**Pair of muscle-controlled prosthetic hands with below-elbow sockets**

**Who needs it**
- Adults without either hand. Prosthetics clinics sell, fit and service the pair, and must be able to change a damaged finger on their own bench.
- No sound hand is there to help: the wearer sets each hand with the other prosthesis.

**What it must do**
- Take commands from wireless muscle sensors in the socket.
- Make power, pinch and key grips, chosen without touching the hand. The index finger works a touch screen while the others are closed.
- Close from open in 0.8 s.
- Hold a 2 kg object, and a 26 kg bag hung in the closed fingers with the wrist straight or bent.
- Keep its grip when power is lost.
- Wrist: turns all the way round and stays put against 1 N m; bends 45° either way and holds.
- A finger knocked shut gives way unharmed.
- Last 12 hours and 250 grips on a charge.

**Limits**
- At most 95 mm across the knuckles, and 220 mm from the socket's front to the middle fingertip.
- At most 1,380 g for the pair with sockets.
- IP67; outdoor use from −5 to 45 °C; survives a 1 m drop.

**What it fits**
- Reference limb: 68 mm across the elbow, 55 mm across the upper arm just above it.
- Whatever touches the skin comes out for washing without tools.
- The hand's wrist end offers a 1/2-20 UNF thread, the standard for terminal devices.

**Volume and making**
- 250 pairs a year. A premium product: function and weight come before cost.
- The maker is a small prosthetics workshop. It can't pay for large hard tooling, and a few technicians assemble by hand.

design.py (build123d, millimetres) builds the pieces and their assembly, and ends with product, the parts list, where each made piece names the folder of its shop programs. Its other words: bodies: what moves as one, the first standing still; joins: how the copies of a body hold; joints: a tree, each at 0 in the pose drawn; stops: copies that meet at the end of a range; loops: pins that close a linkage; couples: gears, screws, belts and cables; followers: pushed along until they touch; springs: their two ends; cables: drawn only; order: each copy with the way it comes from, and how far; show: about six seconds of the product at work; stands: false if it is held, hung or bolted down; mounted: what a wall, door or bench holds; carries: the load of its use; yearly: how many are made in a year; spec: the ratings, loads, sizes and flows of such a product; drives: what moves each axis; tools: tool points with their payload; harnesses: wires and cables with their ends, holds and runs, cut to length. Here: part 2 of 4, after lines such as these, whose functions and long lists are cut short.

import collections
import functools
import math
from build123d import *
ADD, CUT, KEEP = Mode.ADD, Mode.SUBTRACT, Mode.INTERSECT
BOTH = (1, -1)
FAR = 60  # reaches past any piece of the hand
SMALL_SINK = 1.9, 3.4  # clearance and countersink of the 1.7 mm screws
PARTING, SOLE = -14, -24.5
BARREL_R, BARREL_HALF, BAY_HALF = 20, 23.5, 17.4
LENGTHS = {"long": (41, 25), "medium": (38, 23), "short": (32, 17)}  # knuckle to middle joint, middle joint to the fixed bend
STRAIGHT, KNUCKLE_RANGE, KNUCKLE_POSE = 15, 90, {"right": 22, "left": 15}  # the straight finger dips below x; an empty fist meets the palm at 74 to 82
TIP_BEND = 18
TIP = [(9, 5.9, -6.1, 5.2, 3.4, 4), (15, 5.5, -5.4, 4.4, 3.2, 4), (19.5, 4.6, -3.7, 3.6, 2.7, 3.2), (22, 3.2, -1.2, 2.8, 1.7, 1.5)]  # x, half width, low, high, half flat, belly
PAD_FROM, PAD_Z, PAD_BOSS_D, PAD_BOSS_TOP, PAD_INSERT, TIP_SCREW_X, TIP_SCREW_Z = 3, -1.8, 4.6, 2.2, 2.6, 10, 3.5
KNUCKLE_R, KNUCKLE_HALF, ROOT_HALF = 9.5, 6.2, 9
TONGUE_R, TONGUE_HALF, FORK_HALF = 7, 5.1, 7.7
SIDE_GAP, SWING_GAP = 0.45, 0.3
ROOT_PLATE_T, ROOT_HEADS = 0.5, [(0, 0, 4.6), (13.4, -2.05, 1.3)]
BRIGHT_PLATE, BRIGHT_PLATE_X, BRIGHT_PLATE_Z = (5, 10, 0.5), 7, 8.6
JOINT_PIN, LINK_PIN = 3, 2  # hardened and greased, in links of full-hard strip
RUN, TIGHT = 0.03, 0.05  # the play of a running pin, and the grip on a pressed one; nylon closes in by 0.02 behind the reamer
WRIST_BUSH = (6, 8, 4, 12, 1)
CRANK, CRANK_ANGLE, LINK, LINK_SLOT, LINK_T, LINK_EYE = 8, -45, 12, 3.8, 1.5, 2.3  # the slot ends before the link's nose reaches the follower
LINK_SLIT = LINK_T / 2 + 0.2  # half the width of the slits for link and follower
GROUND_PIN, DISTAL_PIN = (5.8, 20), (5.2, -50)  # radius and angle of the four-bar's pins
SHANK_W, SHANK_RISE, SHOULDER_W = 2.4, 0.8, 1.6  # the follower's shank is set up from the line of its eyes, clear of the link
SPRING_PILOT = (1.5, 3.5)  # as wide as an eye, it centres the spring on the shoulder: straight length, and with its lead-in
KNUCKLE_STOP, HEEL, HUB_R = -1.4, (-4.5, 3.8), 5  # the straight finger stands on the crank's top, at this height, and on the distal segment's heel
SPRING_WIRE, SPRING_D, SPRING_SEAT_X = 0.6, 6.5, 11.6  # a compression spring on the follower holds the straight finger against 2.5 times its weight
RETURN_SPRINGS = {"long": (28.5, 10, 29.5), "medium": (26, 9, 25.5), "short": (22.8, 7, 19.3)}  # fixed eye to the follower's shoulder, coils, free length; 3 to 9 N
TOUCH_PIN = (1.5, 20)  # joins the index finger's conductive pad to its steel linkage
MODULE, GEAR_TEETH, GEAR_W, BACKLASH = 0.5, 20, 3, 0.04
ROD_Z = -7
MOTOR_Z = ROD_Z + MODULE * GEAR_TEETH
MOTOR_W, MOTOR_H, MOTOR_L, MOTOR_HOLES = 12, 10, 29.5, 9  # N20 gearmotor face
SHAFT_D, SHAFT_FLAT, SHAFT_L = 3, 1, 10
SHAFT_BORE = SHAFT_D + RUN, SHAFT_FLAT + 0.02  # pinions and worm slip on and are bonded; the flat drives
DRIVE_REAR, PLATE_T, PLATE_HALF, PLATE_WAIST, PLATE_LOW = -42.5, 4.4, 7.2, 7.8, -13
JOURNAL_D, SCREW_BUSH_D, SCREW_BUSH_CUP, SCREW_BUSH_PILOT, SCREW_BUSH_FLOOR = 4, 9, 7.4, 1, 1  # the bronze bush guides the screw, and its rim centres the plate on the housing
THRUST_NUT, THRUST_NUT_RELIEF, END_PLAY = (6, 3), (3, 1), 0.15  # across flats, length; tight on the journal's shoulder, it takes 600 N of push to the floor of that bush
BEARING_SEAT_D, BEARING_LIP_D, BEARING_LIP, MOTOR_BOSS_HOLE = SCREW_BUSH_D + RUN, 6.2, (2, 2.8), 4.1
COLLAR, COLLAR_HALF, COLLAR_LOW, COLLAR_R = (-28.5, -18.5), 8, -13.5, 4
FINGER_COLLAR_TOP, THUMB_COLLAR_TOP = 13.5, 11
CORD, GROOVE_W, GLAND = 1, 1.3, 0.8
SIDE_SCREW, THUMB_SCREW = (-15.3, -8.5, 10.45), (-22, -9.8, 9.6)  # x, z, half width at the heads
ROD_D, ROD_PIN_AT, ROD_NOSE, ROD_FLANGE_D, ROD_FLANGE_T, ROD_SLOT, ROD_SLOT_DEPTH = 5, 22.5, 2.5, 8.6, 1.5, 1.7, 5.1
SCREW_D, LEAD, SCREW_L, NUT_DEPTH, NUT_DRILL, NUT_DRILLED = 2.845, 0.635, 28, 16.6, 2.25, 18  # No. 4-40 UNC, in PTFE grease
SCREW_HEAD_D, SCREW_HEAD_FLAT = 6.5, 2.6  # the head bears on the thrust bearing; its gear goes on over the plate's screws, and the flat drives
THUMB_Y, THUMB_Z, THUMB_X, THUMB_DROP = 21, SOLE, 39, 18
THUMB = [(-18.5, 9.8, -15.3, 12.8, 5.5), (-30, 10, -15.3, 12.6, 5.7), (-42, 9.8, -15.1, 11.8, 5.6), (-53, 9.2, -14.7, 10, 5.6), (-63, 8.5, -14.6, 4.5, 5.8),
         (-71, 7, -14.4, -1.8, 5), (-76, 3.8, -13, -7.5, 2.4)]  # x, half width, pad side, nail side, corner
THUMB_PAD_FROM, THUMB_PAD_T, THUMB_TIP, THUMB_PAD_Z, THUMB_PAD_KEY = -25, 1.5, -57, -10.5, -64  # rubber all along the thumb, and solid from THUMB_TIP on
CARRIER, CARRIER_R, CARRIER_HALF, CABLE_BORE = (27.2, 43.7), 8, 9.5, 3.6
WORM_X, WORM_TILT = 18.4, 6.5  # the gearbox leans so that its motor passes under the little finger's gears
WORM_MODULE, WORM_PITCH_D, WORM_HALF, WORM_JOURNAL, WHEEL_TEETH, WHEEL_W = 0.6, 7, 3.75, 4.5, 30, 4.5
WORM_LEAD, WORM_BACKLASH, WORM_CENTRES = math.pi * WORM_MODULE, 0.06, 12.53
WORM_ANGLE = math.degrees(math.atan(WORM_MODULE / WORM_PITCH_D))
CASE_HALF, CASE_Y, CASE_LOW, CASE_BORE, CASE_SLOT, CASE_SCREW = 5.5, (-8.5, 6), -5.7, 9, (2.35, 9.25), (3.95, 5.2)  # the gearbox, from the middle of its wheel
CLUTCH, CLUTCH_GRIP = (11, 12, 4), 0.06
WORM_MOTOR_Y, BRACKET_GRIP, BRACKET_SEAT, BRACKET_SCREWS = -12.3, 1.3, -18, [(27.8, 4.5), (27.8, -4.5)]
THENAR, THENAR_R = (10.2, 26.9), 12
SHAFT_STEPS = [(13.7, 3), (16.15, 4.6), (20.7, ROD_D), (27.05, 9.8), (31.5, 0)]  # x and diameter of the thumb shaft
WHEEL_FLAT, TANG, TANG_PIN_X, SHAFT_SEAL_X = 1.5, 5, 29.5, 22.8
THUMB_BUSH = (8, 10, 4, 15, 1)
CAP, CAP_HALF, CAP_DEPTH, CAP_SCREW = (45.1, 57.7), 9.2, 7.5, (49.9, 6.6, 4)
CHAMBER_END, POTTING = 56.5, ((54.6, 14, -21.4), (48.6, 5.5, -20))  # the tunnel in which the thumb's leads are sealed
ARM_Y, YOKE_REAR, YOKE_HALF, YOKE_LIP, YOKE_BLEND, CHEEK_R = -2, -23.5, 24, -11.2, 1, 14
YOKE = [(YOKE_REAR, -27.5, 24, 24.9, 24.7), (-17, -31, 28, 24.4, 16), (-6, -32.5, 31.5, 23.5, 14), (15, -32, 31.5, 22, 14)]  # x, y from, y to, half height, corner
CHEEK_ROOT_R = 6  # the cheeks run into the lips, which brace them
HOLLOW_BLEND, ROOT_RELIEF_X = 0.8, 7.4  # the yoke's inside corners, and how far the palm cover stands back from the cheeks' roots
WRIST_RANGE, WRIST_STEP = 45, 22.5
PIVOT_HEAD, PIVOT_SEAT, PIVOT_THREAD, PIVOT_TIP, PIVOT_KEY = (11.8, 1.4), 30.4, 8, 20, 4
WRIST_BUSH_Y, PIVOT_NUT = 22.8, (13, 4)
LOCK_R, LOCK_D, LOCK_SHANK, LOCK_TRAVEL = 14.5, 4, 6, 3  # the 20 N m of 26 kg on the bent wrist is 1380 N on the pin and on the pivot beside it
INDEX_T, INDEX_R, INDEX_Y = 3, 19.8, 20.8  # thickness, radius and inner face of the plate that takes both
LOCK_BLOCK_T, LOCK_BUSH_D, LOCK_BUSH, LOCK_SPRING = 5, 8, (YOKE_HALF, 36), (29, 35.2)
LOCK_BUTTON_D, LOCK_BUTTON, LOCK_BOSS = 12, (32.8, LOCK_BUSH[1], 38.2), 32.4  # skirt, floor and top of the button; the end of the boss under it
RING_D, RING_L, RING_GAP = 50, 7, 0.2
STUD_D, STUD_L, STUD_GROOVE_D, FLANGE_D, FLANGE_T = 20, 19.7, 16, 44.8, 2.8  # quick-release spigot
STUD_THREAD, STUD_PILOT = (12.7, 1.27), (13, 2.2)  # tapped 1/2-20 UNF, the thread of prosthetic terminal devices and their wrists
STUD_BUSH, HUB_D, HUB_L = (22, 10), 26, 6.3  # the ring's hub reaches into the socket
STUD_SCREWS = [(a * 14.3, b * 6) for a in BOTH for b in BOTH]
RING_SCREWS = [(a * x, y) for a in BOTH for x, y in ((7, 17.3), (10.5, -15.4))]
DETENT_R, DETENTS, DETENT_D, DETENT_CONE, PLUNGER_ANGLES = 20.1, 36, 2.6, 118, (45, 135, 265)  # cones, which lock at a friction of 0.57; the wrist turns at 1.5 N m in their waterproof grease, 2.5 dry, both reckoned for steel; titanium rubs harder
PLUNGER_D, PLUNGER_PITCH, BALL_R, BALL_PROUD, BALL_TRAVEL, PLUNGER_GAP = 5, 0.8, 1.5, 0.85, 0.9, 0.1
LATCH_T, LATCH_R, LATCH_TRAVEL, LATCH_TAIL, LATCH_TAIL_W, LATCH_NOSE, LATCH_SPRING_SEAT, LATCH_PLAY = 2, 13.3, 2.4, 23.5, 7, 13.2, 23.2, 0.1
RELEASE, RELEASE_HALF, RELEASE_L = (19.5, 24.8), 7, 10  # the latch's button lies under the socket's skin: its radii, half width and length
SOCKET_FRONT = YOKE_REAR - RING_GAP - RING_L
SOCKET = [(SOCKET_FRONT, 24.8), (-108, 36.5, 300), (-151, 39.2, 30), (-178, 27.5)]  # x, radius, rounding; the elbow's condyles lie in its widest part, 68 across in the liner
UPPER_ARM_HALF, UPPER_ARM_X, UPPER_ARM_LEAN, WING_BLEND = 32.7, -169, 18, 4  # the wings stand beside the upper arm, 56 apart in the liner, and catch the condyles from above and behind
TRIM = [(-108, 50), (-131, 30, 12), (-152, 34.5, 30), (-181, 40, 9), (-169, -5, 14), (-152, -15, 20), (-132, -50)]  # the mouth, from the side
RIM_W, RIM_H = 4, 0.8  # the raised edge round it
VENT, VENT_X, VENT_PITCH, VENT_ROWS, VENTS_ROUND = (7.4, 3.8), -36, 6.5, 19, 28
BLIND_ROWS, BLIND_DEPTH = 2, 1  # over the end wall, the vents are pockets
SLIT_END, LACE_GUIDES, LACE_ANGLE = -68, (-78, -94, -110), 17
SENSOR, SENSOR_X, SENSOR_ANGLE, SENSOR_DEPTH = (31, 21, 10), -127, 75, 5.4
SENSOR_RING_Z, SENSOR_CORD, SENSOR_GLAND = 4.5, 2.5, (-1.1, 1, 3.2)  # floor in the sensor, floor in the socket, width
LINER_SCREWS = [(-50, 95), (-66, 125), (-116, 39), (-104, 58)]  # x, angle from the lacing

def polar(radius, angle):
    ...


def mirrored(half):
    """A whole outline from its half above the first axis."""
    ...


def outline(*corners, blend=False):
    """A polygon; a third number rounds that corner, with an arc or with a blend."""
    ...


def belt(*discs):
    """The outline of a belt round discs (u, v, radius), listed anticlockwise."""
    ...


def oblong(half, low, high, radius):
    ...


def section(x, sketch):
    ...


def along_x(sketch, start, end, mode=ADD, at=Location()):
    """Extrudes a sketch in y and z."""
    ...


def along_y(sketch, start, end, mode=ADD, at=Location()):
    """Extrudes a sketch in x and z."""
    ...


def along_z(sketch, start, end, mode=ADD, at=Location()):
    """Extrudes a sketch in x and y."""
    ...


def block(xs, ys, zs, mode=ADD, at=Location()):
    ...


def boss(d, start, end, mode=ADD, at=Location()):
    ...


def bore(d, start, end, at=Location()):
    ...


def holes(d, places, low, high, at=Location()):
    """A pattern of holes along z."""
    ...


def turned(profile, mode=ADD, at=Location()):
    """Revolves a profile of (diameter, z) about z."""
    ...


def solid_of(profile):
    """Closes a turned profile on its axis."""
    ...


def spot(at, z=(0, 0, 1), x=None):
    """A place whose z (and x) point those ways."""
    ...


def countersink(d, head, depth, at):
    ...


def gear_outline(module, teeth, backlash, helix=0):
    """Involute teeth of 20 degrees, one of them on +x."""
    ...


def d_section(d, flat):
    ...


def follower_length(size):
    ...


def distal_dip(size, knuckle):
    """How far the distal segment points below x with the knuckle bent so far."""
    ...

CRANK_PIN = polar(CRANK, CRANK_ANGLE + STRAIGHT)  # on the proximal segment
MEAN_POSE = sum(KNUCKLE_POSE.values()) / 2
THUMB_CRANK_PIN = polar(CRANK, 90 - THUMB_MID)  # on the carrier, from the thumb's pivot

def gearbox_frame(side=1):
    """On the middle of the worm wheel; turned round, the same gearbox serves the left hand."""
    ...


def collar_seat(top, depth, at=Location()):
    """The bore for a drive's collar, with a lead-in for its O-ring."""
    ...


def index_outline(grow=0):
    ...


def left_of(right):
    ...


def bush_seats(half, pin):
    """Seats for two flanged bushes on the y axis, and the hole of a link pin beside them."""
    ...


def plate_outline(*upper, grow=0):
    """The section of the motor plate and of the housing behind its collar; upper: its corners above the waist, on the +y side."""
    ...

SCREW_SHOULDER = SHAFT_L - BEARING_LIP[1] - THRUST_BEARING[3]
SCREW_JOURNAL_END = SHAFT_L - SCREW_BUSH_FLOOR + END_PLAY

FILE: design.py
SCREW_PROFILE = [(SCREW_D - 0.9, SCREW_L), (SCREW_D - 0.02, SCREW_L - 0.45), (SCREW_D - 0.02, SCREW_JOURNAL_END), (JOURNAL_D - 0.02, SCREW_JOURNAL_END), (JOURNAL_D - 0.02, SCREW_SHOULDER),
                 (SCREW_HEAD_D - RUN, SCREW_SHOULDER), (SCREW_HEAD_D - RUN, 0)]


def make_lead_screw():
    with BuildPart() as screw:
        turned(solid_of(SCREW_PROFILE))
        block((-FAR, FAR), (SCREW_HEAD_FLAT - RUN, FAR), (0, SCREW_SHOULDER), CUT)
    return screw.part


def make_screw_gear():
    with BuildPart() as gear:
        along_z(gear_outline(MODULE, GEAR_TEETH, BACKLASH), 0, SCREW_SHOULDER)
        along_z(d_section(SCREW_HEAD_D, SCREW_HEAD_FLAT), 0, SCREW_SHOULDER, CUT)
    return gear.part


SCREW_BUSH_PROFILE = [(BEARING_LIP_D - 0.2, BEARING_LIP[1] - 0.1), (BEARING_LIP_D - 0.2, BEARING_LIP[0]), (SCREW_BUSH_D - 0.4, BEARING_LIP[0]), (SCREW_BUSH_D, BEARING_LIP[0] - 0.2),
                      (SCREW_BUSH_D, -SCREW_BUSH_PILOT)]
SCREW_BUSH_BORE = JOURNAL_D + 0.02
THRUST_NUT_CHAMFER = [(THRUST_NUT[0] - 0.1, 0), (THRUST_NUT[0] + 1.1, 0.3)]


def make_screw_bush():
    with BuildPart() as bush:
        add(plain_bush(SCREW_BUSH_PROFILE, SCREW_BUSH_BORE))
        holes(SCREW_BUSH_CUP, [(0, 0)], -SCREW_BUSH_PILOT, SCREW_BUSH_FLOOR)
    return bush.part


def make_thrust_nut():
    """Its counterbore passes over the run-out of the screw's thread."""
    with BuildPart() as nut:
        along_z(hexagon(THRUST_NUT[0]), 0, THRUST_NUT[1])
        turned(solid_of([*THRUST_NUT_CHAMFER, (THRUST_NUT_CHAMFER[1][0], THRUST_NUT[1])]), KEEP)
        Hole(SCREW_D / 2)
        holes(THRUST_NUT_RELIEF[0], [(0, 0)], 0, THRUST_NUT_RELIEF[1])
    return nut.part


def make_pinion():
    with BuildPart() as pinion:
        along_z(gear_outline(MODULE, GEAR_TEETH, BACKLASH), 0, GEAR_W)
        along_z(d_section(*SHAFT_BORE), 0, GEAR_W, CUT)
    return pinion.part


ROD_L, ROD_PIN_HOLE = ROD_PIN_AT + ROD_NOSE, LINK_PIN - 0.02
ROD_PROFILE = [(ROD_D - 0.8, ROD_L), (ROD_D - 0.02, ROD_L - 0.8), (ROD_D - 0.02, ROD_FLANGE_T), (ROD_FLANGE_D, ROD_FLANGE_T), (ROD_FLANGE_D, 0)]


def make_pushrod():
    with BuildPart() as rod:
        turned([(0, ROD_L), *ROD_PROFILE, (SCREW_D, 0), (SCREW_D, NUT_DEPTH), (NUT_DRILL, NUT_DEPTH), (NUT_DRILL, NUT_DRILLED), (0, NUT_DRILLED + 0.3 * NUT_DRILL)])
        for s in BOTH:
            block((-ROD_D, ROD_D), (s * (ROD_D / 2 + 0.05), s * ROD_D), (0, ROD_FLANGE_T), CUT)
        block((-ROD_D, ROD_D), (-ROD_SLOT / 2, ROD_SLOT / 2), (ROD_L - ROD_SLOT_DEPTH, ROD_L), CUT)
        bore(ROD_PIN_HOLE, (0, -ROD_D, ROD_PIN_AT), (0, ROD_D, ROD_PIN_AT))
    return rod.part


def make_thumb_link():
    with BuildPart() as link:
        along_z(belt((0, 0, LINK_EYE), (LINK, 0, LINK_EYE)), 0, LINK_T)
        with Locations((0, 0), (LINK, 0)):
            Hole((LINK_PIN + RUN) / 2)
    return link.part


def make_slotted_link():
    """The crank pin lies at the far end of the slot, and runs back along it when the finger is knocked shut."""
    with BuildPart() as link:
        along_z(belt((0, 0, LINK_EYE), (LINK, 0, LINK_EYE + 0.1)), 0, LINK_T)
        Hole((LINK_PIN + RUN) / 2)
        along_z(belt((LINK - LINK_SLOT, 0, LINK_PIN / 2 + 0.1), (LINK - 0.08, 0, LINK_PIN / 2 + 0.1)), 0, LINK_T, CUT)
    return link.part


def follower(size):
    """The return spring slips over the fixed eye and the pilot, and seats on the shoulder."""
    length, reach = follower_length(size), RETURN_SPRINGS[size][0]
    with BuildPart() as link:
        with BuildSketch() as sketch:
            with Locations((0, 0), (length, 0)):
                Circle(LINK_EYE)
            with Locations((0, SHANK_RISE)):
                Rectangle(reach, SHANK_W, align=(Align.MIN, Align.CENTER))
            with Locations((reach, SHANK_RISE)):
                RectangleRounded(SHOULDER_W, SPRING_D + 0.3, 0.3, align=(Align.MIN, Align.CENTER))
            with Locations((length, 0)):
                Rectangle(length - reach - SHOULDER_W, SHANK_W, align=(Align.MAX, Align.CENTER))
            fillet(sketch.vertices().filter_by(lambda v: 1 < v.X < length - 1 and abs(v.X - reach) > 1 and abs(v.Y) < LINK_EYE - 0.1), 0.8)
            with Locations((reach, SHANK_RISE)):
                add(outline(*mirrored([(0, LINK_EYE), (-SPRING_PILOT[0], LINK_EYE, 0.8), (-SPRING_PILOT[1], SHANK_W / 2)])))
            fillet(sketch.vertices().filter_by(lambda v: abs(v.X - reach + SPRING_PILOT[1]) < 0.01), 0.8)
            fillet(sketch.vertices().filter_by(lambda v: abs(v.X - reach) < 0.01 and abs(v.Y - SHANK_RISE) < LINK_EYE + 0.1), SPRING_WIRE / 2)
        extrude(amount=LINK_T)
        with Locations((0, 0), (length, 0)):
            Hole((LINK_PIN + RUN) / 2)
    return link.part


def make_long_follower():
    return follower("long")


def make_medium_follower():
    return follower("medium")


def make_short_follower():
    return follower("short")


def shank_frame(size, knuckle):
    """On the proximal segment: x along the follower's shank, from its fixed eye."""
    fixed = polar(GROUND_PIN[0], GROUND_PIN[1] + STRAIGHT + knuckle)
    x, z = polar(DISTAL_PIN[0], DISTAL_PIN[1] + STRAIGHT + knuckle - distal_dip(size, knuckle))
    return toward(fixed, (LENGTHS[size][0] + x, z)) * Pos(0, 0, SHANK_RISE)


def spring_seat(size):
    """The floor of the spring's pocket in the proximal segment, z toward the follower's shoulder."""
    shank = shank_frame(size, MEAN_POSE)
    return shank * spot(((SPRING_SEAT_X - shank.position.X) / shank.x_axis.direction.X, 0, 0), (1, 0, 0), (0, 1, 0))


def spring_shoulder(size, knuckle):
    return (shank_frame(size, knuckle) * Pos(RETURN_SPRINGS[size][0], 0, 0)).position


def spring_length(size):
    return round((spring_shoulder(size, MEAN_POSE) - spring_seat(size).position).length, 1)


def return_spring(size):
    return coil_spring(SPRING_WIRE, SPRING_D, spring_length(size))


def make_long_spring():
    return return_spring("long")


def make_medium_spring():
    return return_spring("medium")


def make_short_spring():
    return return_spring("short")


# ---- Fingers ----
def facet(x, half, low, high, flat, belly):
    """A finger's section: a flat back between two chamfers, and a round belly."""
    shoulder = high - (half - flat)
    return section(x, outline((-half, low, belly), (half, low, belly), (half, shoulder, 2), (flat, high, 1.2), (-flat, high, 1.2), (-half, shoulder, 2), blend=True))


def root_plate_outline(grow=0):
    return belt(*((x, z, r + grow) for x, z, r in ((0.5, -4.3, 1.6), (*CRANK_PIN, 2.3), (14.5, -2, 1.5), (2.4, 4.1, 2), (0, 0, 3.4))))


def proximal(size):
    length = LENGTHS[size][0]
    root, fork, channel = KNUCKLE_HALF + SIDE_GAP, TONGUE_HALF + SIDE_GAP, SPRING_D / 2 + 0.6
    access = polar(GROUND_PIN[0], GROUND_PIN[1] + STRAIGHT + MEAN_POSE)
    with BuildPart() as segment:
        loft([facet(-8, 8.9, -8.3, 9, 6.3, 3), facet(0.15 * length, 8.95, -8.5, 8.9, 5.8, 3), facet(0.45 * length, 8.2, -8, 8.4, 4.8, 3.5),
              facet(0.75 * length, 7.2, -7.2, 7.7, 4.4, 3.8), facet(length + 7, 7.2, -6.8, 6.9, 4.6, 3)])
        along_y(belt((0, 0, 6.8), (length / 2, -6, 12), (length, 0, 6.4), (length / 2, 6, 12)), -FAR, FAR, KEEP)
        turned([(0, -FORK_HALF), (9, -FORK_HALF), (11, 1 - FORK_HALF), (11, FORK_HALF - 1), (9, FORK_HALF), (0, FORK_HALF)], at=spot((length, 0, 0), (0, 1, 0)))
        along_y(root_plate_outline(), ROOT_PLATE_T - ROOT_HALF, ROOT_HALF - ROOT_PLATE_T)  # lands for the root plates
        bore(2 * (KNUCKLE_R + SWING_GAP), (0, -root, 0), (0, root, 0))
        along_y(outline((-9, 10), (5.5, 10), (5.5, 0), (7.5, -10), (-9, -10)), -root, root, CUT)
        along_y(belt((*CRANK_PIN, 2.55), (12, -4.5, 2.55)), -root - 0.3, root + 0.3)  # crank
        block((HUB_R + 0.4, 12), (-root - 0.3, root + 0.3), (CRANK_PIN[1], KNUCKLE_STOP))
        along_y(outline((HEEL[0], 9), (9, 9), (9, -9), (-10.5, -9), (-8, -1), (-7, HEEL[1]), HEEL), -fork, fork, CUT, Pos(length, 0, 0))
        along_y(outline((SPRING_SEAT_X + 3, -4.2), (length - 13, -5.6), (length - 6.5, -5.6), (length - 6.5, HEEL[1] + 0.4), (SPRING_SEAT_X + 3, 6.7)), -channel, channel, CUT)
        bore(SPRING_D + 0.6, (0, 0, 0), (0, 0, 5), spring_seat(size))
        along_y(outline((3, -10), (12.5, -10), (12.5, 5.2), (3, 7)), -LINK_SLIT, LINK_SLIT, CUT)
        bore(JOINT_PIN - TIGHT, (length, -FAR, 0), (length, FAR, 0))
        bore(LINK_PIN - TIGHT, (CRANK_PIN[0], -FAR, CRANK_PIN[1]), (CRANK_PIN[0], FAR, CRANK_PIN[1]))
        bore(LINK_PIN + 0.6, (access[0], -FAR, access[1]), (access[0], 0, access[1]))  # the follower's pin goes in here; the root plate's epoxy fills it
        for s in BOTH:
            along_y(root_plate_outline(0.15), s * (ROOT_HALF - ROOT_PLATE_T), s * FAR, CUT)
            for x, z, d in ROOT_HEADS:
                boss(d, (x, s * (ROOT_HALF - ROOT_PLATE_T), z), (x, s * ROOT_HALF, z))
        bore(JOINT_PIN - TIGHT, (0, -FAR, 0), (0, FAR, 0))
        if size == "short":
            block((0, BRIGHT_PLATE_X + BRIGHT_PLATE[0] / 2 + 1), (-FAR, FAR), (BRIGHT_PLATE_Z, FAR), CUT)
    return segment.part


def make_long_proximal():
    return proximal("long")


def make_medium_proximal():
    return proximal("medium")


def make_short_proximal():
    return proximal("short")


def tip_frame(size):
    return Pos(LENGTHS[size][1], 0, 0) * Rot(0, TIP_BEND, 0)


def tip_mitre():
    return Rot(0, -TIP_BEND / 2, 0) * facet(0, 6, -5.8, 6.3, 3.6, 4)


@functools.cache
def fingertip():
    with BuildPart() as tip:
        loft([tip_mitre(), *(facet(*row) for row in TIP)])
    return tip.part


def distal(size):
    tip, pin = tip_frame(size), polar(*DISTAL_PIN)
    with BuildSketch() as side:
        add(belt((0, 0, HUB_R), (2, 3 - TONGUE_R, 3.2), (25, 0, 18)))
        with Locations(Rot(0, 0, distal_dip(size, 0) - STRAIGHT)):
            add(outline((HEEL[0], 0), (20, 0), (20, 10), (HEEL[0], TONGUE_R, 1.8)))  # heel
    with BuildPart() as segment:
        loft([facet(-8, 6, -7.6, 7.2, 3.8, 2), facet(LENGTHS[size][1] / 3, 6.1, -6.6, 6.7, 3.6, 3), tip * tip_mitre()])
        along_y(side.sketch, -FAR, FAR, KEEP)
        add(tip * fingertip())
        for s in BOTH:
            along_y(belt((0, 0, 7.6), (-6, 2, 7.6), (2.5, -9, 7.6)), s * TONGUE_HALF, s * FAR, CUT)
        bush_seats(TONGUE_HALF, pin)
        along_y(outline((-9, 3), (-3.2, 3), (-1.2, 0.5), (3, -0.3), (6.5, -2.3, 1), (8, -9), (-9, -9)), -LINK_SLIT, LINK_SLIT, CUT)
        block((PAD_FROM, FAR), (-FAR, FAR), (-12, PAD_Z), CUT, tip)
        turned([(0, PAD_Z - 1), (PAD_BOSS_D + 0.2, PAD_Z - 1), (PAD_BOSS_D + 0.2, PAD_BOSS_TOP), (1.9, PAD_BOSS_TOP), (1.9, TIP_SCREW_Z), (3.6, TIP_SCREW_Z), (3.6, 9), (0, 9)], CUT, tip * Pos(TIP_SCREW_X, 0, 0))
    return segment.part


def make_long_distal():
    return distal("long")


def make_medium_distal():
    x, z = polar(*DISTAL_PIN)
    with BuildPart() as segment:
        add(distal("medium"))
        bore(TOUCH_PIN[0] + 0.2, (x, 0, z), (x + LINK_EYE + TOUCH_PIN[1], 0, z))
    return segment.part


def make_short_distal():
    return distal("short")


@functools.cache
def make_finger_pad():
    with BuildPart() as pad:
        add(fingertip())
        block((PAD_FROM + 0.1, FAR), (-FAR, FAR), (-FAR, PAD_Z), KEEP)
        turned([(0, PAD_Z), (PAD_BOSS_D, PAD_Z), (PAD_BOSS_D - 0.2, PAD_BOSS_TOP), (0, PAD_BOSS_TOP)], at=Pos(TIP_SCREW_X, 0, 0))
        bore(PAD_INSERT + 0.05, (TIP_SCREW_X, 0, PAD_BOSS_TOP - 3.3), (TIP_SCREW_X, 0, FAR))
    return pad.part


def make_root_plate():
    with BuildPart() as plate:
        along_z(root_plate_outline(), 0, ROOT_PLATE_T)
        for x, z, d in ROOT_HEADS:
            holes(d + 0.25, [(x, z)], 0, ROOT_PLATE_T)
        with Locations(CRANK_PIN):
            Hole(LINK_PIN / 2 + 0.1)
    return plate.part


def make_bright_plate():
    with BuildPart() as plate:
        with BuildSketch():
            RectangleRounded(*BRIGHT_PLATE[:2], 1.5)
            with Locations((0, 1.5)):
                Circle(1.1, mode=CUT)
        extrude(amount=BRIGHT_PLATE[2])
    return plate.part


# ---- Thumb ----
@functools.cache
def thumb_skin(grow=0):
    with BuildPart() as skin:
        loft([section(x, oblong(half + grow / 2, low - grow, high + grow, r + grow / 2)) for x, half, low, high, r in THUMB])
    return skin.part


def make_thumb_shell():
    plate_rear = DRIVE_REAR - PLATE_T - 2
    with BuildPart() as shell:
        add(thumb_skin())
        collar_seat(THUMB_COLLAR_TOP, COLLAR[0] - 0.5)
        along_x(plate_outline((PLATE_WAIST + 0.2, -0.8), (6.4, 8.8, 1), grow=0.2), plate_rear, COLLAR[0], CUT)
        along_x(belt((0, ROD_Z, 5.9), (0, MOTOR_Z, 5.8)), DRIVE_REAR - SHAFT_L - 0.5, plate_rear, CUT)
        block((-90, THUMB_TIP), (-FAR, FAR), (-FAR, THUMB_PAD_Z), CUT)
        bore(PAD_BOSS_D + 0.2, (THUMB_PAD_KEY, 0, THUMB_PAD_Z), (THUMB_PAD_KEY, 0, THUMB_PAD_Z + 3.3))
        for s in BOTH:
            countersink(*SMALL_SINK, 3, spot((THUMB_SCREW[0], s * (THUMB_SCREW[2] + 0.05), THUMB_SCREW[1]), (0, s, 0)))
    return shell.part


def make_thumb_pad():
    with BuildPart() as shell:
        add(thumb_skin())
        block((THUMB_TIP - 0.1, 0), (-FAR, FAR), (-FAR, FAR), KEEP)
    with BuildPart() as pad:
        add(thumb_skin(THUMB_PAD_T))
        block((-90, THUMB_PAD_FROM), (-FAR, FAR), (-FAR, THUMB_PAD_Z), KEEP)
        add(shell.part, mode=CUT)
        turned([(0, 0), (PAD_BOSS_D, 0), (PAD_BOSS_D - 0.2, 3), (0, 3)], at=Pos(THUMB_PAD_KEY, 0, THUMB_PAD_Z))
    return pad.part


STUB_D, STUB_L = THUMB_BUSH[0] - 0.05, THUMB_BUSH[2]


def make_thumb_carrier():
    """x as on the hand, origin on the axis that it turns about."""
    pivot, inner = Pos(THUMB_X, 0, -THUMB_DROP), KNUCKLE_HALF + SIDE_GAP
    rear, front = CARRIER
    with BuildPart() as carrier:
        along_x(belt((0, 0, CARRIER_R), (2 - CARRIER_HALF, -10, 2), (2 - CARRIER_HALF, -30, 2), (CARRIER_HALF - 2, -30, 2), (CARRIER_HALF - 2, -10, 2)), rear, front + 6)
        along_y(outline((rear - 1, 9), (rear - 1, -20), (THUMB_X + 2, -29, 7), (THUMB_X + 8, -15, 6), (THUMB_X + 8, -9.6, 2), (front, -9.6), (front, 9)), -FAR, FAR, KEEP)
        along_z(outline((rear, -6.5), (rear + 3.5, -10), (FAR, -10), (FAR, 10), (rear + 3.5, 10), (rear, 6.5)), -FAR, FAR, KEEP)
        bore(2 * (KNUCKLE_R + SWING_GAP), (0, -inner, 0), (0, inner, 0), pivot)
        along_y(outline((-9.5, -2.4), (-6.5, -13), (14, -13), (14, 5), (0, 5)), -inner, inner, CUT, pivot)
        along_y(belt((*THUMB_CRANK_PIN, 2.4), (3, 9, 0.6)), -inner - 0.3, inner + 0.3, at=pivot)  # crank
        along_y(belt((*THUMB_CRANK_PIN, LINK_EYE + 0.5), (14, 2, 5)), -LINK_T / 2 - 0.2, LINK_T / 2 + 0.2, CUT, pivot)
        turned([(0, front), (STUB_D, front), (STUB_D, front + STUB_L - 0.3), (STUB_D - 0.5, front + STUB_L), (0, front + STUB_L)], at=spot((0, 0, 0), (1, 0, 0)))
        along_y(outline((rear + 1.6, -19), (rear + 1.6, -7), (SHAFT_STEPS[-1][0] + 1.3, -5.5), (SHAFT_STEPS[-1][0] + 1.3, 3, 3), (front - 2.2, 3, 1), (front - 2.2, -4), (THUMB_X, -12), (THUMB_X, -19)), -3, 3, CUT)  # room for the leads
        bore(CABLE_BORE, (front - 4, 0, 0), (FAR, 0, 0))
        block((rear, SHAFT_STEPS[-1][0] + 0.1), (-TANG / 2 - 0.12, TANG / 2 + 0.12), (-5, FAR), CUT)
        bore(LINK_PIN - TIGHT, (TANG_PIN_X, -FAR, 0), (TANG_PIN_X, FAR, 0))
        bore(JOINT_PIN - TIGHT, (0, -FAR, 0), (0, FAR, 0), pivot)
        bore(LINK_PIN - TIGHT, (THUMB_CRANK_PIN[0], -FAR, THUMB_CRANK_PIN[1]), (THUMB_CRANK_PIN[0], FAR, THUMB_CRANK_PIN[1]), pivot)
    return carrier.part


def make_thumb_cap():
    with BuildPart() as cap:
        along_x(outline((-CAP_HALF, 0), (-CAP_HALF, -CAP_DEPTH, 7), (CAP_HALF, -CAP_DEPTH, 7), (CAP_HALF, 0)), *CAP)
        along_y(outline((CAP[1] - 9.5, -8), (CAP[1] + 0.5, -2.5), (CAP[1] + 0.5, -8)), -FAR, FAR, CUT)
        bore(THUMB_BUSH[1] + 0.1, (CAP[0], 0, 0), (CAP[0] + 3.2, 0, 0))
        along_z(outline(*mirrored([(CAP[0] + 3.2, 3), (52, 3), (53, 6.5, 1), (CHAMBER_END, 6.5, 2)])), -2, 0, CUT)
        for s in BOTH:
            bore(2.3, (CAP_SCREW[0], s * CAP_SCREW[1], -FAR), (CAP_SCREW[0], s * CAP_SCREW[1], 0))
            along_z(belt((CAP_SCREW[0], s * CAP_SCREW[1], 2.1), (CAP_SCREW[0], s * (CAP_HALF + 4), 3)), -FAR, -CAP_SCREW[2], CUT)
    return cap.part


THUMB_SHAFT_PROFILE = list(dict.fromkeys(corner for (x, d), (end, _) in zip(SHAFT_STEPS, SHAFT_STEPS[1:]) for corner in ((d - 0.4, x), (d, x + 0.3), (d, end))))


def make_thumb_shaft():
    with BuildPart() as shaft:
        turned(solid_of(THUMB_SHAFT_PROFILE))
        block((-5, 5), (WHEEL_FLAT, 5), (SHAFT_STEPS[1][0], SHAFT_STEPS[2][0]), CUT)
        for s in BOTH:
            block((-6, 6), (s * TANG / 2, s * 6), (SHAFT_STEPS[3][0], SHAFT_STEPS[4][0]), CUT)
        bore(LINK_PIN + RUN, (0, -5, TANG_PIN_X), (0, 5, TANG_PIN_X))
    return shaft.part


HUB_BORE = SHAFT_STEPS[1][1] + RUN, WHEEL_FLAT + 0.02
WHEEL_BLANK_D = WORM_MODULE * (WHEEL_TEETH / math.cos(math.radians(WORM_ANGLE)) + 2)
HUB_PROFILE = [(CLUTCH[0] - 0.3, WHEEL_W / 2), (CLUTCH[0], CLUTCH[2] / 2), (CLUTCH[0], -WHEEL_W / 2)]


def make_clutch_hub():
    with BuildPart() as hub:
        turned(solid_of(HUB_PROFILE))
        along_z(d_section(*HUB_BORE), -WHEEL_W, WHEEL_W, CUT)
    return hub.part


def make_worm_wheel():
    twist = math.degrees(WHEEL_W * math.tan(math.radians(WORM_ANGLE)) / (WORM_MODULE * WHEEL_TEETH / 2))
    teeth = Pos(0, 0, -WHEEL_W / 2) * Rot(0, 0, -twist / 2) * gear_outline(WORM_MODULE, WHEEL_TEETH, BACKLASH, WORM_ANGLE)
    with BuildPart() as wheel:
        add(Solid.extrude_linear_with_rotation(teeth.face(), (0, 0, -WHEEL_W / 2), (0, 0, WHEEL_W), twist))
        Hole(CLUTCH[1] / 2)
    return wheel.part


WORM_D, WORM_ROOT_D = WORM_PITCH_D + 2 * WORM_MODULE, WORM_PITCH_D - 2.5 * WORM_MODULE
WORM_PROFILE = [(WORM_JOURNAL - 0.5, CASE_Y[0]), (WORM_JOURNAL - RUN, CASE_Y[0] + 0.4), (WORM_JOURNAL - RUN, -WORM_HALF), (WORM_D, -WORM_HALF), (WORM_D, WORM_HALF),
                (WORM_JOURNAL - RUN, WORM_HALF), (WORM_JOURNAL - RUN, CASE_Y[1] - 0.1)]


def worm_gap(d):
    return WORM_LEAD / 2 + WORM_BACKLASH + (d - WORM_PITCH_D) * math.tan(math.radians(20))


def make_worm():
    with BuildPart() as groove:
        with BuildLine():
            Helix(WORM_LEAD, WORM_LEAD, WORM_PITCH_D / 2)
        sweep(Plane.XZ * outline(*mirrored([(d / 2, worm_gap(d) / 2) for d in (WORM_ROOT_D, WORM_D + 0.3)])), is_frenet=True)
    with BuildPart() as worm:
        turned(solid_of(WORM_PROFILE[3:5]), at=Rot(0, 0, 90))
        for turn in range(-3, 3):
            add(Pos(0, 0, turn * WORM_LEAD) * groove.part, mode=CUT)
        turned(solid_of([*WORM_PROFILE[:2], WORM_PROFILE[-1]]))
        along_z(d_section(*SHAFT_BORE), -FAR, FAR, CUT)
    return worm.part


CASE_OUTLINE = [(-CASE_HALF, CASE_LOW), (CASE_HALF, CASE_LOW), (CASE_HALF, WORM_CENTRES + CASE_HALF, 5.2), (-CASE_HALF, WORM_CENTRES + CASE_HALF, 5.2)]

WORM_ROOM, CASE_TAPPED, CASE_DRILLED = WORM_HALF + 0.04, 3.6, 4.4
CASE_FLOOR, CASE_END_BORE, END_BUSH_D = WORM_ROOM + 0.7, 5.5, 7
WORM_END_BUSH_PROFILE = [(CASE_END_BORE - RUN, CASE_Y[1]), (CASE_END_BORE - RUN, CASE_FLOOR), (END_BUSH_D, CASE_FLOOR), (END_BUSH_D, WORM_ROOM)]
BONDED_D = CASE_BORE - 0.02
WORM_BUSH_PROFILE = [(6.4, -WORM_ROOM), (6.4, -6), (BONDED_D, -6), (BONDED_D, CASE_Y[0]), (9.8, CASE_Y[0]), (9.8, CASE_Y[0] - 0.7)]
SHAFT_BUSH_PROFILE = [(BONDED_D - 0.6, WORM_X + CASE_SLOT[0]), (BONDED_D, WORM_X + CASE_SLOT[0] + 0.3), (BONDED_D, THENAR[1])]
TAIL_BUSH_PROFILE = [(BONDED_D - 0.6, WORM_X - CASE_SLOT[0]), (BONDED_D, WORM_X - CASE_SLOT[0] - 0.3), (BONDED_D, WORM_X - CASE_HALF)]


def make_worm_case():
    """Both axes are bored in this one piece, so the mesh needs no setting, and its forces stay off the motor and the nylon."""
    with BuildPart() as case:
        along_y(outline(*CASE_OUTLINE), *CASE_Y)
        block((-CASE_SLOT[0], CASE_SLOT[0]), (-FAR, FAR), (-FAR, CASE_SLOT[1]), CUT)
        bore(CASE_BORE, (-FAR, 0, 0), (FAR, 0, 0))
        bore(CASE_BORE, (0, -FAR, WORM_CENTRES), (0, CASE_FLOOR, WORM_CENTRES))
        bore(CASE_END_BORE, (0, 0, WORM_CENTRES), (0, FAR, WORM_CENTRES))
        for s in BOTH:
            turned([(0, 0), (1.6, 0), (1.6, CASE_TAPPED), (1.25, CASE_TAPPED), (1.25, CASE_DRILLED), (0, CASE_DRILLED + 0.4)], CUT, spot((s * CASE_SCREW[0], CASE_Y[0], CASE_SCREW[1]), (0, 1, 0)))
    return case.part


def plain_bush(profile, inside):
    with BuildPart() as bush:
        turned(solid_of(profile))
        holes(inside, [(0, 0)], -FAR, FAR)
    return bush.part


def make_worm_bush():
    return plain_bush(WORM_BUSH_PROFILE, WORM_JOURNAL)


def make_worm_end_bush():
    return plain_bush(WORM_END_BUSH_PROFILE, WORM_JOURNAL)


def make_tail_bush():
    return plain_bush(TAIL_BUSH_PROFILE, SHAFT_STEPS[0][1] + RUN)


def make_shaft_bush():
    """Sealed into the cover; the gland of the shaft's O-ring is turned in it."""
    with BuildPart() as bush:
        add(plain_bush(SHAFT_BUSH_PROFILE, ROD_D + RUN))
        holes(ROD_D + 2 * GLAND, [(0, 0)], SHAFT_SEAL_X - GROOVE_W / 2, SHAFT_SEAL_X + GROOVE_W / 2)
    return bush.part


def make_right_worm_bracket():
    """In the hand's frame: the motor's mount and the gearbox's torque arm. The motor's shaft centres it in the worm before it is screwed to the case."""
    gearbox, front = gearbox_frame(), WORM_X + MOTOR_W / 2 + 0.3
    with BuildPart() as bracket:
        along_y(outline((-7, 3.3, 1), (-2.6, 3.3), (-2.3, 5.1), (2.3, 5.1), (2.6, 3.3), (7, 3.3, 1), (7, WORM_CENTRES + 4.5, 3), (-7, WORM_CENTRES + 4.5, 3)), WORM_MOTOR_Y, CASE_Y[0], at=gearbox)
        along_z(outline((front, -7.3), (30.6, -7.3, 2.7), (30.6, 8.7, 2.7), (front, 8.7)), BRACKET_SEAT, BRACKET_SEAT + 2)
        along_x(outline((-7.3, BRACKET_SEAT), (8.7, BRACKET_SEAT), (8.7, PARTING + 2), (4, PARTING + 2), (-7.3, BRACKET_SEAT + 3)), front, front + 1.1)
        bore(MOTOR_BOSS_HOLE + 0.4, (0, -FAR, WORM_CENTRES), (0, 0, WORM_CENTRES), gearbox)
        bore(10.4, (0, CASE_Y[0] - 0.9, WORM_CENTRES), (0, 0, WORM_CENTRES), gearbox)
        block((-7.1, 7.1), (WORM_MOTOR_Y - 1, WORM_MOTOR_Y + 0.8), (0, CASE_SCREW[1] + 1.8), CUT, gearbox)  # screw heads
        for s in BOTH:
            bore(1.9, (s * MOTOR_HOLES / 2, WORM_MOTOR_Y, WORM_CENTRES), (s * MOTOR_HOLES / 2, 0, WORM_CENTRES), gearbox)
            bore(3.4, (s * MOTOR_HOLES / 2, WORM_MOTOR_Y + BRACKET_GRIP, WORM_CENTRES), (s * MOTOR_HOLES / 2, 0, WORM_CENTRES), gearbox)
            bore(2, (s * CASE_SCREW[0], WORM_MOTOR_Y, CASE_SCREW[1]), (s * CASE_SCREW[0], 0, CASE_SCREW[1]), gearbox)
        holes(2.4, BRACKET_SCREWS, -FAR, 0)
    return bracket.part


def make_left_worm_bracket():
    return left_of(make_right_worm_bracket())


# ---- Wrist ----
def lock_block_outline(grow=0):
    return outline(*mirrored([(10 + grow, 7 + grow, 3), (-LOCK_R - 6.5 - grow, 7 + grow, 6.5)]))


def hexagon(across):
    with BuildSketch() as sketch:
        RegularPolygon(across / 2, 6, major_radius=False)
    return sketch.sketch


def make_wrist_yoke():
    """The same above and below, so that turned over it serves the left hand."""
    on_lock = lambda y: (-LOCK_R, -y, 0)
    with BuildPart() as hollow:
        along_y(belt((0, 0, BARREL_R + 0.6), (30, 0, BARREL_R + 27.2)), -YOKE_HALF, YOKE_HALF)
        fillet(hollow.edges().filter_by(Plane.XZ), HOLLOW_BLEND)
    with BuildPart() as yoke:
        loft([section(x, outline((y0, -half, r), (y1, -half, r), (y1, half, r), (y0, half, r))) for x, y0, y1, half, r in YOKE])
        along_y(outline(*mirrored([(-30, 30), (YOKE_LIP, 30), (YOKE_LIP, 17.8, CHEEK_ROOT_R), (CHEEK_R, 10.4, CHEEK_R - 0.2)])), -FAR, FAR, KEEP)
        fillet(yoke.edges().filter_by(GeomType.BSPLINE).filter_by(lambda e: e.center().X > 0 and abs(e.center().Z) > 1), YOKE_BLEND)  # the rim of cheeks and lips
        add(hollow.part, mode=CUT)
        turned([(0, 26), (17.6, 26), (15, LOCK_BOSS, 1), (0, LOCK_BOSS)], at=spot(on_lock(0), (0, -1, 0)))
        bore(PIVOT_THREAD + 0.3, (0, -FAR, 0), (0, FAR, 0))
        along_y(hexagon(PIVOT_NUT[0] + 0.2), 0, YOKE_HALF + PIVOT_NUT[1], CUT)
        along_y(lock_block_outline(0.2), 0, -YOKE_HALF - LOCK_BLOCK_T, CUT)
        for s in BOTH:
            bore(PIVOT_HEAD[0] + 0.4, (0, s * PIVOT_SEAT, 0), (0, s * FAR, 0))
        bore(LOCK_BUSH_D + 1.4, on_lock(0), on_lock(FAR))
        for z, y in STUD_SCREWS:
            bore(3, (YOKE_REAR, ARM_Y + y, z), (YOKE_REAR + 10, ARM_Y + y, z))  # tapped M3, through into the hollow
        turned([(0, 0), (STUD_PILOT[0] - 0.3, 0), (STUD_PILOT[0] - 0.3, 1.5), (STUD_PILOT[0] - 1.3, 2), (0, 2)], at=spot((YOKE_REAR, ARM_Y, 0), (-1, 0, 0)))  # pilot for the stud
    return yoke.part


PIVOT_PROFILE = [(WRIST_BUSH[0] - 0.8, PIVOT_TIP), (WRIST_BUSH[0] - 0.04, PIVOT_TIP + 0.4), (WRIST_BUSH[0] - 0.04, YOKE_HALF), (PIVOT_THREAD - 1.6, YOKE_HALF), (PIVOT_THREAD, YOKE_HALF + 0.8),
                 (PIVOT_THREAD, PIVOT_SEAT), (PIVOT_HEAD[0], PIVOT_SEAT), (PIVOT_HEAD[0], PIVOT_SEAT + PIVOT_HEAD[1])]
PIVOT_PITCH, PIVOT_RELIEF, PIVOT_KEY_DEPTH, PIVOT_KEY_R = 1.25, (6.3, 2), 2.4, 2.35


def groove(root, start, end):
    turned([(root, start), (FAR, start), (FAR, end), (root, end)], CUT)


def make_wrist_pivot():
    top = PIVOT_PROFILE[-1][1]
    with BuildPart() as pivot:
        turned(solid_of(PIVOT_PROFILE))
        groove(PIVOT_RELIEF[0], PIVOT_SEAT - PIVOT_RELIEF[1], PIVOT_SEAT)
        turned([(0, top), (PIVOT_KEY, top), (PIVOT_KEY, top - PIVOT_KEY_DEPTH - 1), (0, top - PIVOT_KEY_DEPTH - 2.2)], CUT)
        with BuildSketch(Plane.XY.offset(top)):
            RegularPolygon(PIVOT_KEY_R, 6)
        extrude(amount=-PIVOT_KEY_DEPTH, mode=CUT)
    return pivot.part


NOTCHES = [polar(LOCK_R, 180 - WRIST_RANGE + k * WRIST_STEP) for k in range(round(2 * WRIST_RANGE / WRIST_STEP) + 1)]


def make_index_plate(stock=0):
    """A whole hole for each setting; it backs the pivot's metal bush over all its length, so the lock's couple stays in metal."""
    with BuildPart() as plate:
        along_z(index_outline(), 0, INDEX_T)
        Hole((WRIST_BUSH[1] - stock) / 2)
        with Locations(*NOTCHES):
            Hole((LOCK_D - stock) / 2)
    return plate.part


def make_lock_block(pivot=PIVOT_THREAD, bush=LOCK_BUSH_D):
    """The nut of the pivot and the seat of the lock in one."""
    with BuildPart() as lock_block:
        along_z(lock_block_outline(), 0, LOCK_BLOCK_T)
        Hole(pivot / 2)
        with Locations((-LOCK_R, 0)):
            Hole(bush / 2)
    return lock_block.part


LOCK_TIP, LOCK_PLAY, NOTCH_PLAY, LOCK_SPIGOT, LOCK_COLLAR_D = INDEX_Y + 0.3, 0.02, 0.05, 3, LOCK_BUSH_D + 0.6
LOCK_PROFILE = [(LOCK_SPIGOT - 0.3, LOCK_BUTTON[2]), (LOCK_SPIGOT + RUN, LOCK_BUTTON[2] - 0.2), (LOCK_SPIGOT + RUN, LOCK_SPRING[0]), (LOCK_SHANK - LOCK_PLAY, LOCK_SPRING[0]),
                (LOCK_SHANK - LOCK_PLAY, LOCK_BUSH[0] + 0.3), (LOCK_D + 0.55, LOCK_BUSH[0] + 0.3), (LOCK_D - NOTCH_PLAY, LOCK_BUSH[0]), (LOCK_D - NOTCH_PLAY, LOCK_TIP + 0.3), (LOCK_D - 0.5, LOCK_TIP)]
LOCK_BUSH_PROFILE = [(LOCK_BUSH_D - 0.4, LOCK_BUSH[0]), (LOCK_BUSH_D - LOCK_PLAY, LOCK_BUSH[0] + 0.2), (LOCK_BUSH_D - LOCK_PLAY, YOKE_HALF + LOCK_BLOCK_T), (LOCK_COLLAR_D, YOKE_HALF + LOCK_BLOCK_T),
                     (LOCK_COLLAR_D, LOCK_BUSH[1])]
LOCK_BUSH_BORES = [(LOCK_SPIGOT + 0.3, LOCK_BUSH[1]), (5.3, LOCK_SPRING[1]), (LOCK_SHANK, LOCK_SPRING[0] + LOCK_TRAVEL)]  # diameter, end: for stem, spring and shank
LOCK_BUTTON_PROFILE = [(LOCK_BUTTON_D - 1.6, LOCK_BUTTON[0]), (LOCK_BUTTON_D - 1.6, LOCK_BUTTON[1]), (LOCK_BUTTON_D, LOCK_BUTTON[1] + 0.6), (LOCK_BUTTON_D, LOCK_BUTTON[2] - 0.4), (LOCK_BUTTON_D - 0.8, LOCK_BUTTON[2])]
LOCK_CUP_D = LOCK_COLLAR_D + 0.2


def make_lock_pin():
    """A spring holds its nose in a hole of the index plate; the button draws it out."""
    with BuildPart() as pin:
        turned(solid_of(LOCK_PROFILE))
    return pin.part


def make_lock_bush():
    with BuildPart() as bush:
        turned(solid_of(LOCK_BUSH_PROFILE))
        for d, end in LOCK_BUSH_BORES:
            holes(d, [(0, 0)], LOCK_BUSH[0], end)
    return bush.part


def make_lock_button():
    with BuildPart() as button:
        add(plain_bush(LOCK_BUTTON_PROFILE, LOCK_SPIGOT))
        holes(LOCK_CUP_D, [(0, 0)], *LOCK_BUTTON[:2])
    return button.part


HUB_END = RING_L + HUB_L
STUD_GROOVE = (RING_GAP + HUB_END - 0.3, RING_GAP + HUB_END + LATCH_T + 2 * LATCH_PLAY)  # it reaches past the floor of the latch's channel
STUD_PROFILE = [(STUD_GROOVE_D - 1.2, STUD_L), (STUD_D - RUN, STUD_L - 3.5), (STUD_D - RUN, FLANGE_T + RING_GAP + 0.4), (STUD_D + 1, FLANGE_T + RING_GAP - 0.05),
                (24, FLANGE_T + RING_GAP - 0.05), (24.4, FLANGE_T), (FLANGE_D, FLANGE_T), (FLANGE_D, 0)]
STUD_INSIDE = [(STUD_THREAD[0], STUD_L), (STUD_THREAD[0], STUD_PILOT[1]), STUD_PILOT, (STUD_PILOT[0], 0)]
RING_PROFILE = [(RING_D - 0.8, 0), (RING_D, 0.4), (RING_D, RING_L), (HUB_D, RING_L), (HUB_D, HUB_END)]
RING_INSIDE = [(FLANGE_D + 0.6, 0), (FLANGE_D + 0.6, FLANGE_T), (STUD_BUSH[0], FLANGE_T), (STUD_BUSH[0], HUB_END)]
M3_CLEAR, M3_SINK = 3.4, 6.9
DETENT_DEPTH = DETENT_D / 2 / math.tan(math.radians(DETENT_CONE / 2))
BALL_PRESSED = BALL_R / math.sin(math.radians(DETENT_CONE / 2)) - BALL_R + BALL_PROUD - DETENT_DEPTH - PLUNGER_GAP  # seated in a cone


def make_coupling_stud():
    """z from the yoke toward the socket."""
    with BuildPart() as detent:
        turned([(0, 0), (DETENT_D, 0), (0, -DETENT_DEPTH)])
    with BuildPart() as stud:
        turned([*STUD_PROFILE, *reversed(STUD_INSIDE)])
        groove(STUD_GROOVE_D, *STUD_GROOVE)
        with Locations((0, 0, FLANGE_T)), PolarLocations(DETENT_R, DETENTS):
            add(detent.part, mode=CUT)
        with Locations(*((x, y, FLANGE_T) for x, y in STUD_SCREWS)):
            CounterSinkHole(M3_CLEAR / 2, M3_SINK / 2, counter_sink_angle=90)
    return stud.part


def make_wrist_ring():
    with BuildPart() as ring:
        turned([*RING_PROFILE, *reversed(RING_INSIDE)])
        with Locations(*(polar(DETENT_R, angle) for angle in PLUNGER_ANGLES)):
            Hole(PLUNGER_D / 2)
        with Locations(*(spot((x, y, FLANGE_T), (0, 0, -1)) for x, y in RING_SCREWS)):
            CounterSinkHole(M3_CLEAR / 2, M3_SINK / 2, counter_sink_angle=90)
    return ring.part


def make_latch():
    """As latched, about the stud's axis; its tail points to -x."""
    with BuildPart() as latch:
        with BuildSketch() as sketch:
            with Locations((-LATCH_TRAVEL, 0)):
                Circle(LATCH_R)
            Rectangle(LATCH_TAIL, LATCH_TAIL_W, align=(Align.MAX, Align.CENTER))
            fillet(sketch.vertices().filter_by(lambda v: abs(v.Y) > 1), 1)
            Rectangle(LATCH_NOSE, 3.6, align=(Align.MIN, Align.CENTER))
            with Locations((0.15 - LATCH_TRAVEL, 0)):
                Circle(STUD_D / 2 + 0.3, mode=CUT)
        extrude(amount=LATCH_T)
    return latch.part


def make_release_button():
    with BuildPart() as button:
        block((-RELEASE[1], -RELEASE[0]), (-RELEASE_HALF, RELEASE_HALF), (0.3, RELEASE_L))
        fillet(button.edges().filter_by(Axis.X), 1.5)
        boss(2 * RELEASE[1] - 0.1, (0, 0, 0), (0, 0, FAR), KEEP)
        block((-LATCH_TAIL, 0), (-LATCH_TAIL_W / 2 - 0.15, LATCH_TAIL_W / 2 + 0.15), (HUB_L - 0.05, HUB_L + LATCH_T + 0.15), CUT)
    return button.part


COIL_SPRINGS = {"lock": dict(wire=0.45, outer=5, active_coils=3.5, free_length=8.6, fitted_length=round(LOCK_SPRING[1] - LOCK_SPRING[0], 1)),  # 3 to 6 N
                "latch": dict(wire=0.6, outer=4, active_coils=8, free_length=13.1, fitted_length=round(LATCH_SPRING_SEAT - LATCH_NOSE, 1))}  # 11 to 20 N


def coil_spring(wire, outer, fitted_length, **_):
    with BuildPart() as spring:
        turned([(outer - 2 * wire, 0), (outer, 0), (outer, fitted_length), (outer - 2 * wire, fitted_length)])
    return spring.part


def make_lock_spring():
    return coil_spring(**COIL_SPRINGS["lock"])


def make_latch_spring():
    return coil_spring(**COIL_SPRINGS["latch"])


# ---- Socket ----
def socket_radius(x):
    (x0, r0, *_), (x1, r1, *_) = next(pair for pair in zip(SOCKET, SOCKET[1:]) if x >= pair[1][0])
    return r0 + (r1 - r0) * (x - x0) / (x1 - x0) - max(0, 14 - abs(x - SOCKET[1][0])) ** 2 / (2 * SOCKET[1][2])


def on_socket(x, angle, radius):
    """A place on the socket with z pointing outward."""
    return Rot(angle, 0, 0) * Pos(x, 0, radius)


def under_skin(x, angle, depth):
    """The same, square to the socket's taper."""
    taper = math.degrees(math.atan(socket_radius(x - 0.5) - socket_radius(x + 0.5)))
    return on_socket(x, angle, socket_radius(x)) * Rot(0, taper, 0) * Pos(0, 0, -depth)


@functools.cache
def limb(inset, front=SOCKET_FRONT, corner=0):
    """The forearm, and the room in which the upper arm swings, so far under the socket's skin."""
    half = UPPER_ARM_HALF - inset
    with BuildPart() as arm:
        revolve(Plane.XZ * outline((front, 0), (front, socket_radius(front) - inset, corner), *((x, r - inset, *rest) for x, r, *rest in SOCKET[1:]), (SOCKET[-1][0], 0)), Axis.X)
        along_z(belt((0, 0, half), (-FAR, 0, half)), -80, 80, at=Pos(UPPER_ARM_X, 0, 0) * Rot(0, UPPER_ARM_LEAN, 0))
        fillet(arm.edges(Select.NEW), WING_BLEND + inset)
    return arm.part


def mouth(grow=0):
    """What lies before the mouth, from the side."""
    with BuildSketch() as sketch:
        add(outline((0, 50), *TRIM, (0, -50)))
        if grow:
            offset(amount=grow)
    return sketch.sketch


def sensor_frame(side):
    return under_skin(SENSOR_X, side * SENSOR_ANGLE, SENSOR_DEPTH)


def sensor_outline(grow=0):
    return oblong(SENSOR[0] / 2 + grow, -SENSOR[1] / 2 - grow, SENSOR[1] / 2 + grow, 5 + grow)


def sensor_groove(at=Location()):
    """The groove for a sensor's O-ring, half in the sensor and half in the socket."""
    inner, outer, width = SENSOR_GLAND
    along_z(sensor_outline(outer) - sensor_outline(inner), SENSOR_RING_Z - width / 2, SENSOR_RING_Z + width / 2, CUT, at)


def latch_channel():
    return belt((-0.1 - LATCH_TRAVEL, 0, LATCH_R + 0.2), (-0.2, 0, LATCH_R + 0.2))


def vents(rows, depth):
    """Staggered rows, which keep clear of the lacing, the sensors, the screws, the release button and the mouth."""
    field = mouth(-RIM_W - VENT[0] / 2 - 1).face()
    for row in rows:
        x = VENT_X - row * VENT_PITCH
        for k in range(VENTS_ROUND):
            angle = (k + row % 2 / 2) * 360 / VENTS_ROUND - 180
            apart = lambda x0, a0: (abs(x - x0), math.radians(abs(abs(angle) - a0)) * socket_radius(x))
            near_sensor = apart(SENSOR_X, SENSOR_ANGLE)[0] < SENSOR[0] / 2 + 7 and apart(SENSOR_X, SENSOR_ANGLE)[1] < SENSOR[1] / 2 + 5.5
            near_screw = any(along < 7 and across < 4.5 for along, across in (apart(*screw) for screw in LINER_SCREWS))
            near_lace = abs(angle) < (37 if x > SLIT_END else 27 if x > SENSOR_X + 10 else 62)
            near_button = row < BLIND_ROWS and apart(0, 180)[1] < RELEASE_HALF + VENT[1]
            if field.is_inside((x, polar(socket_radius(x), angle)[0])) and not (near_sensor or near_screw or near_lace or near_button):
                yield under_skin(x, angle, depth)
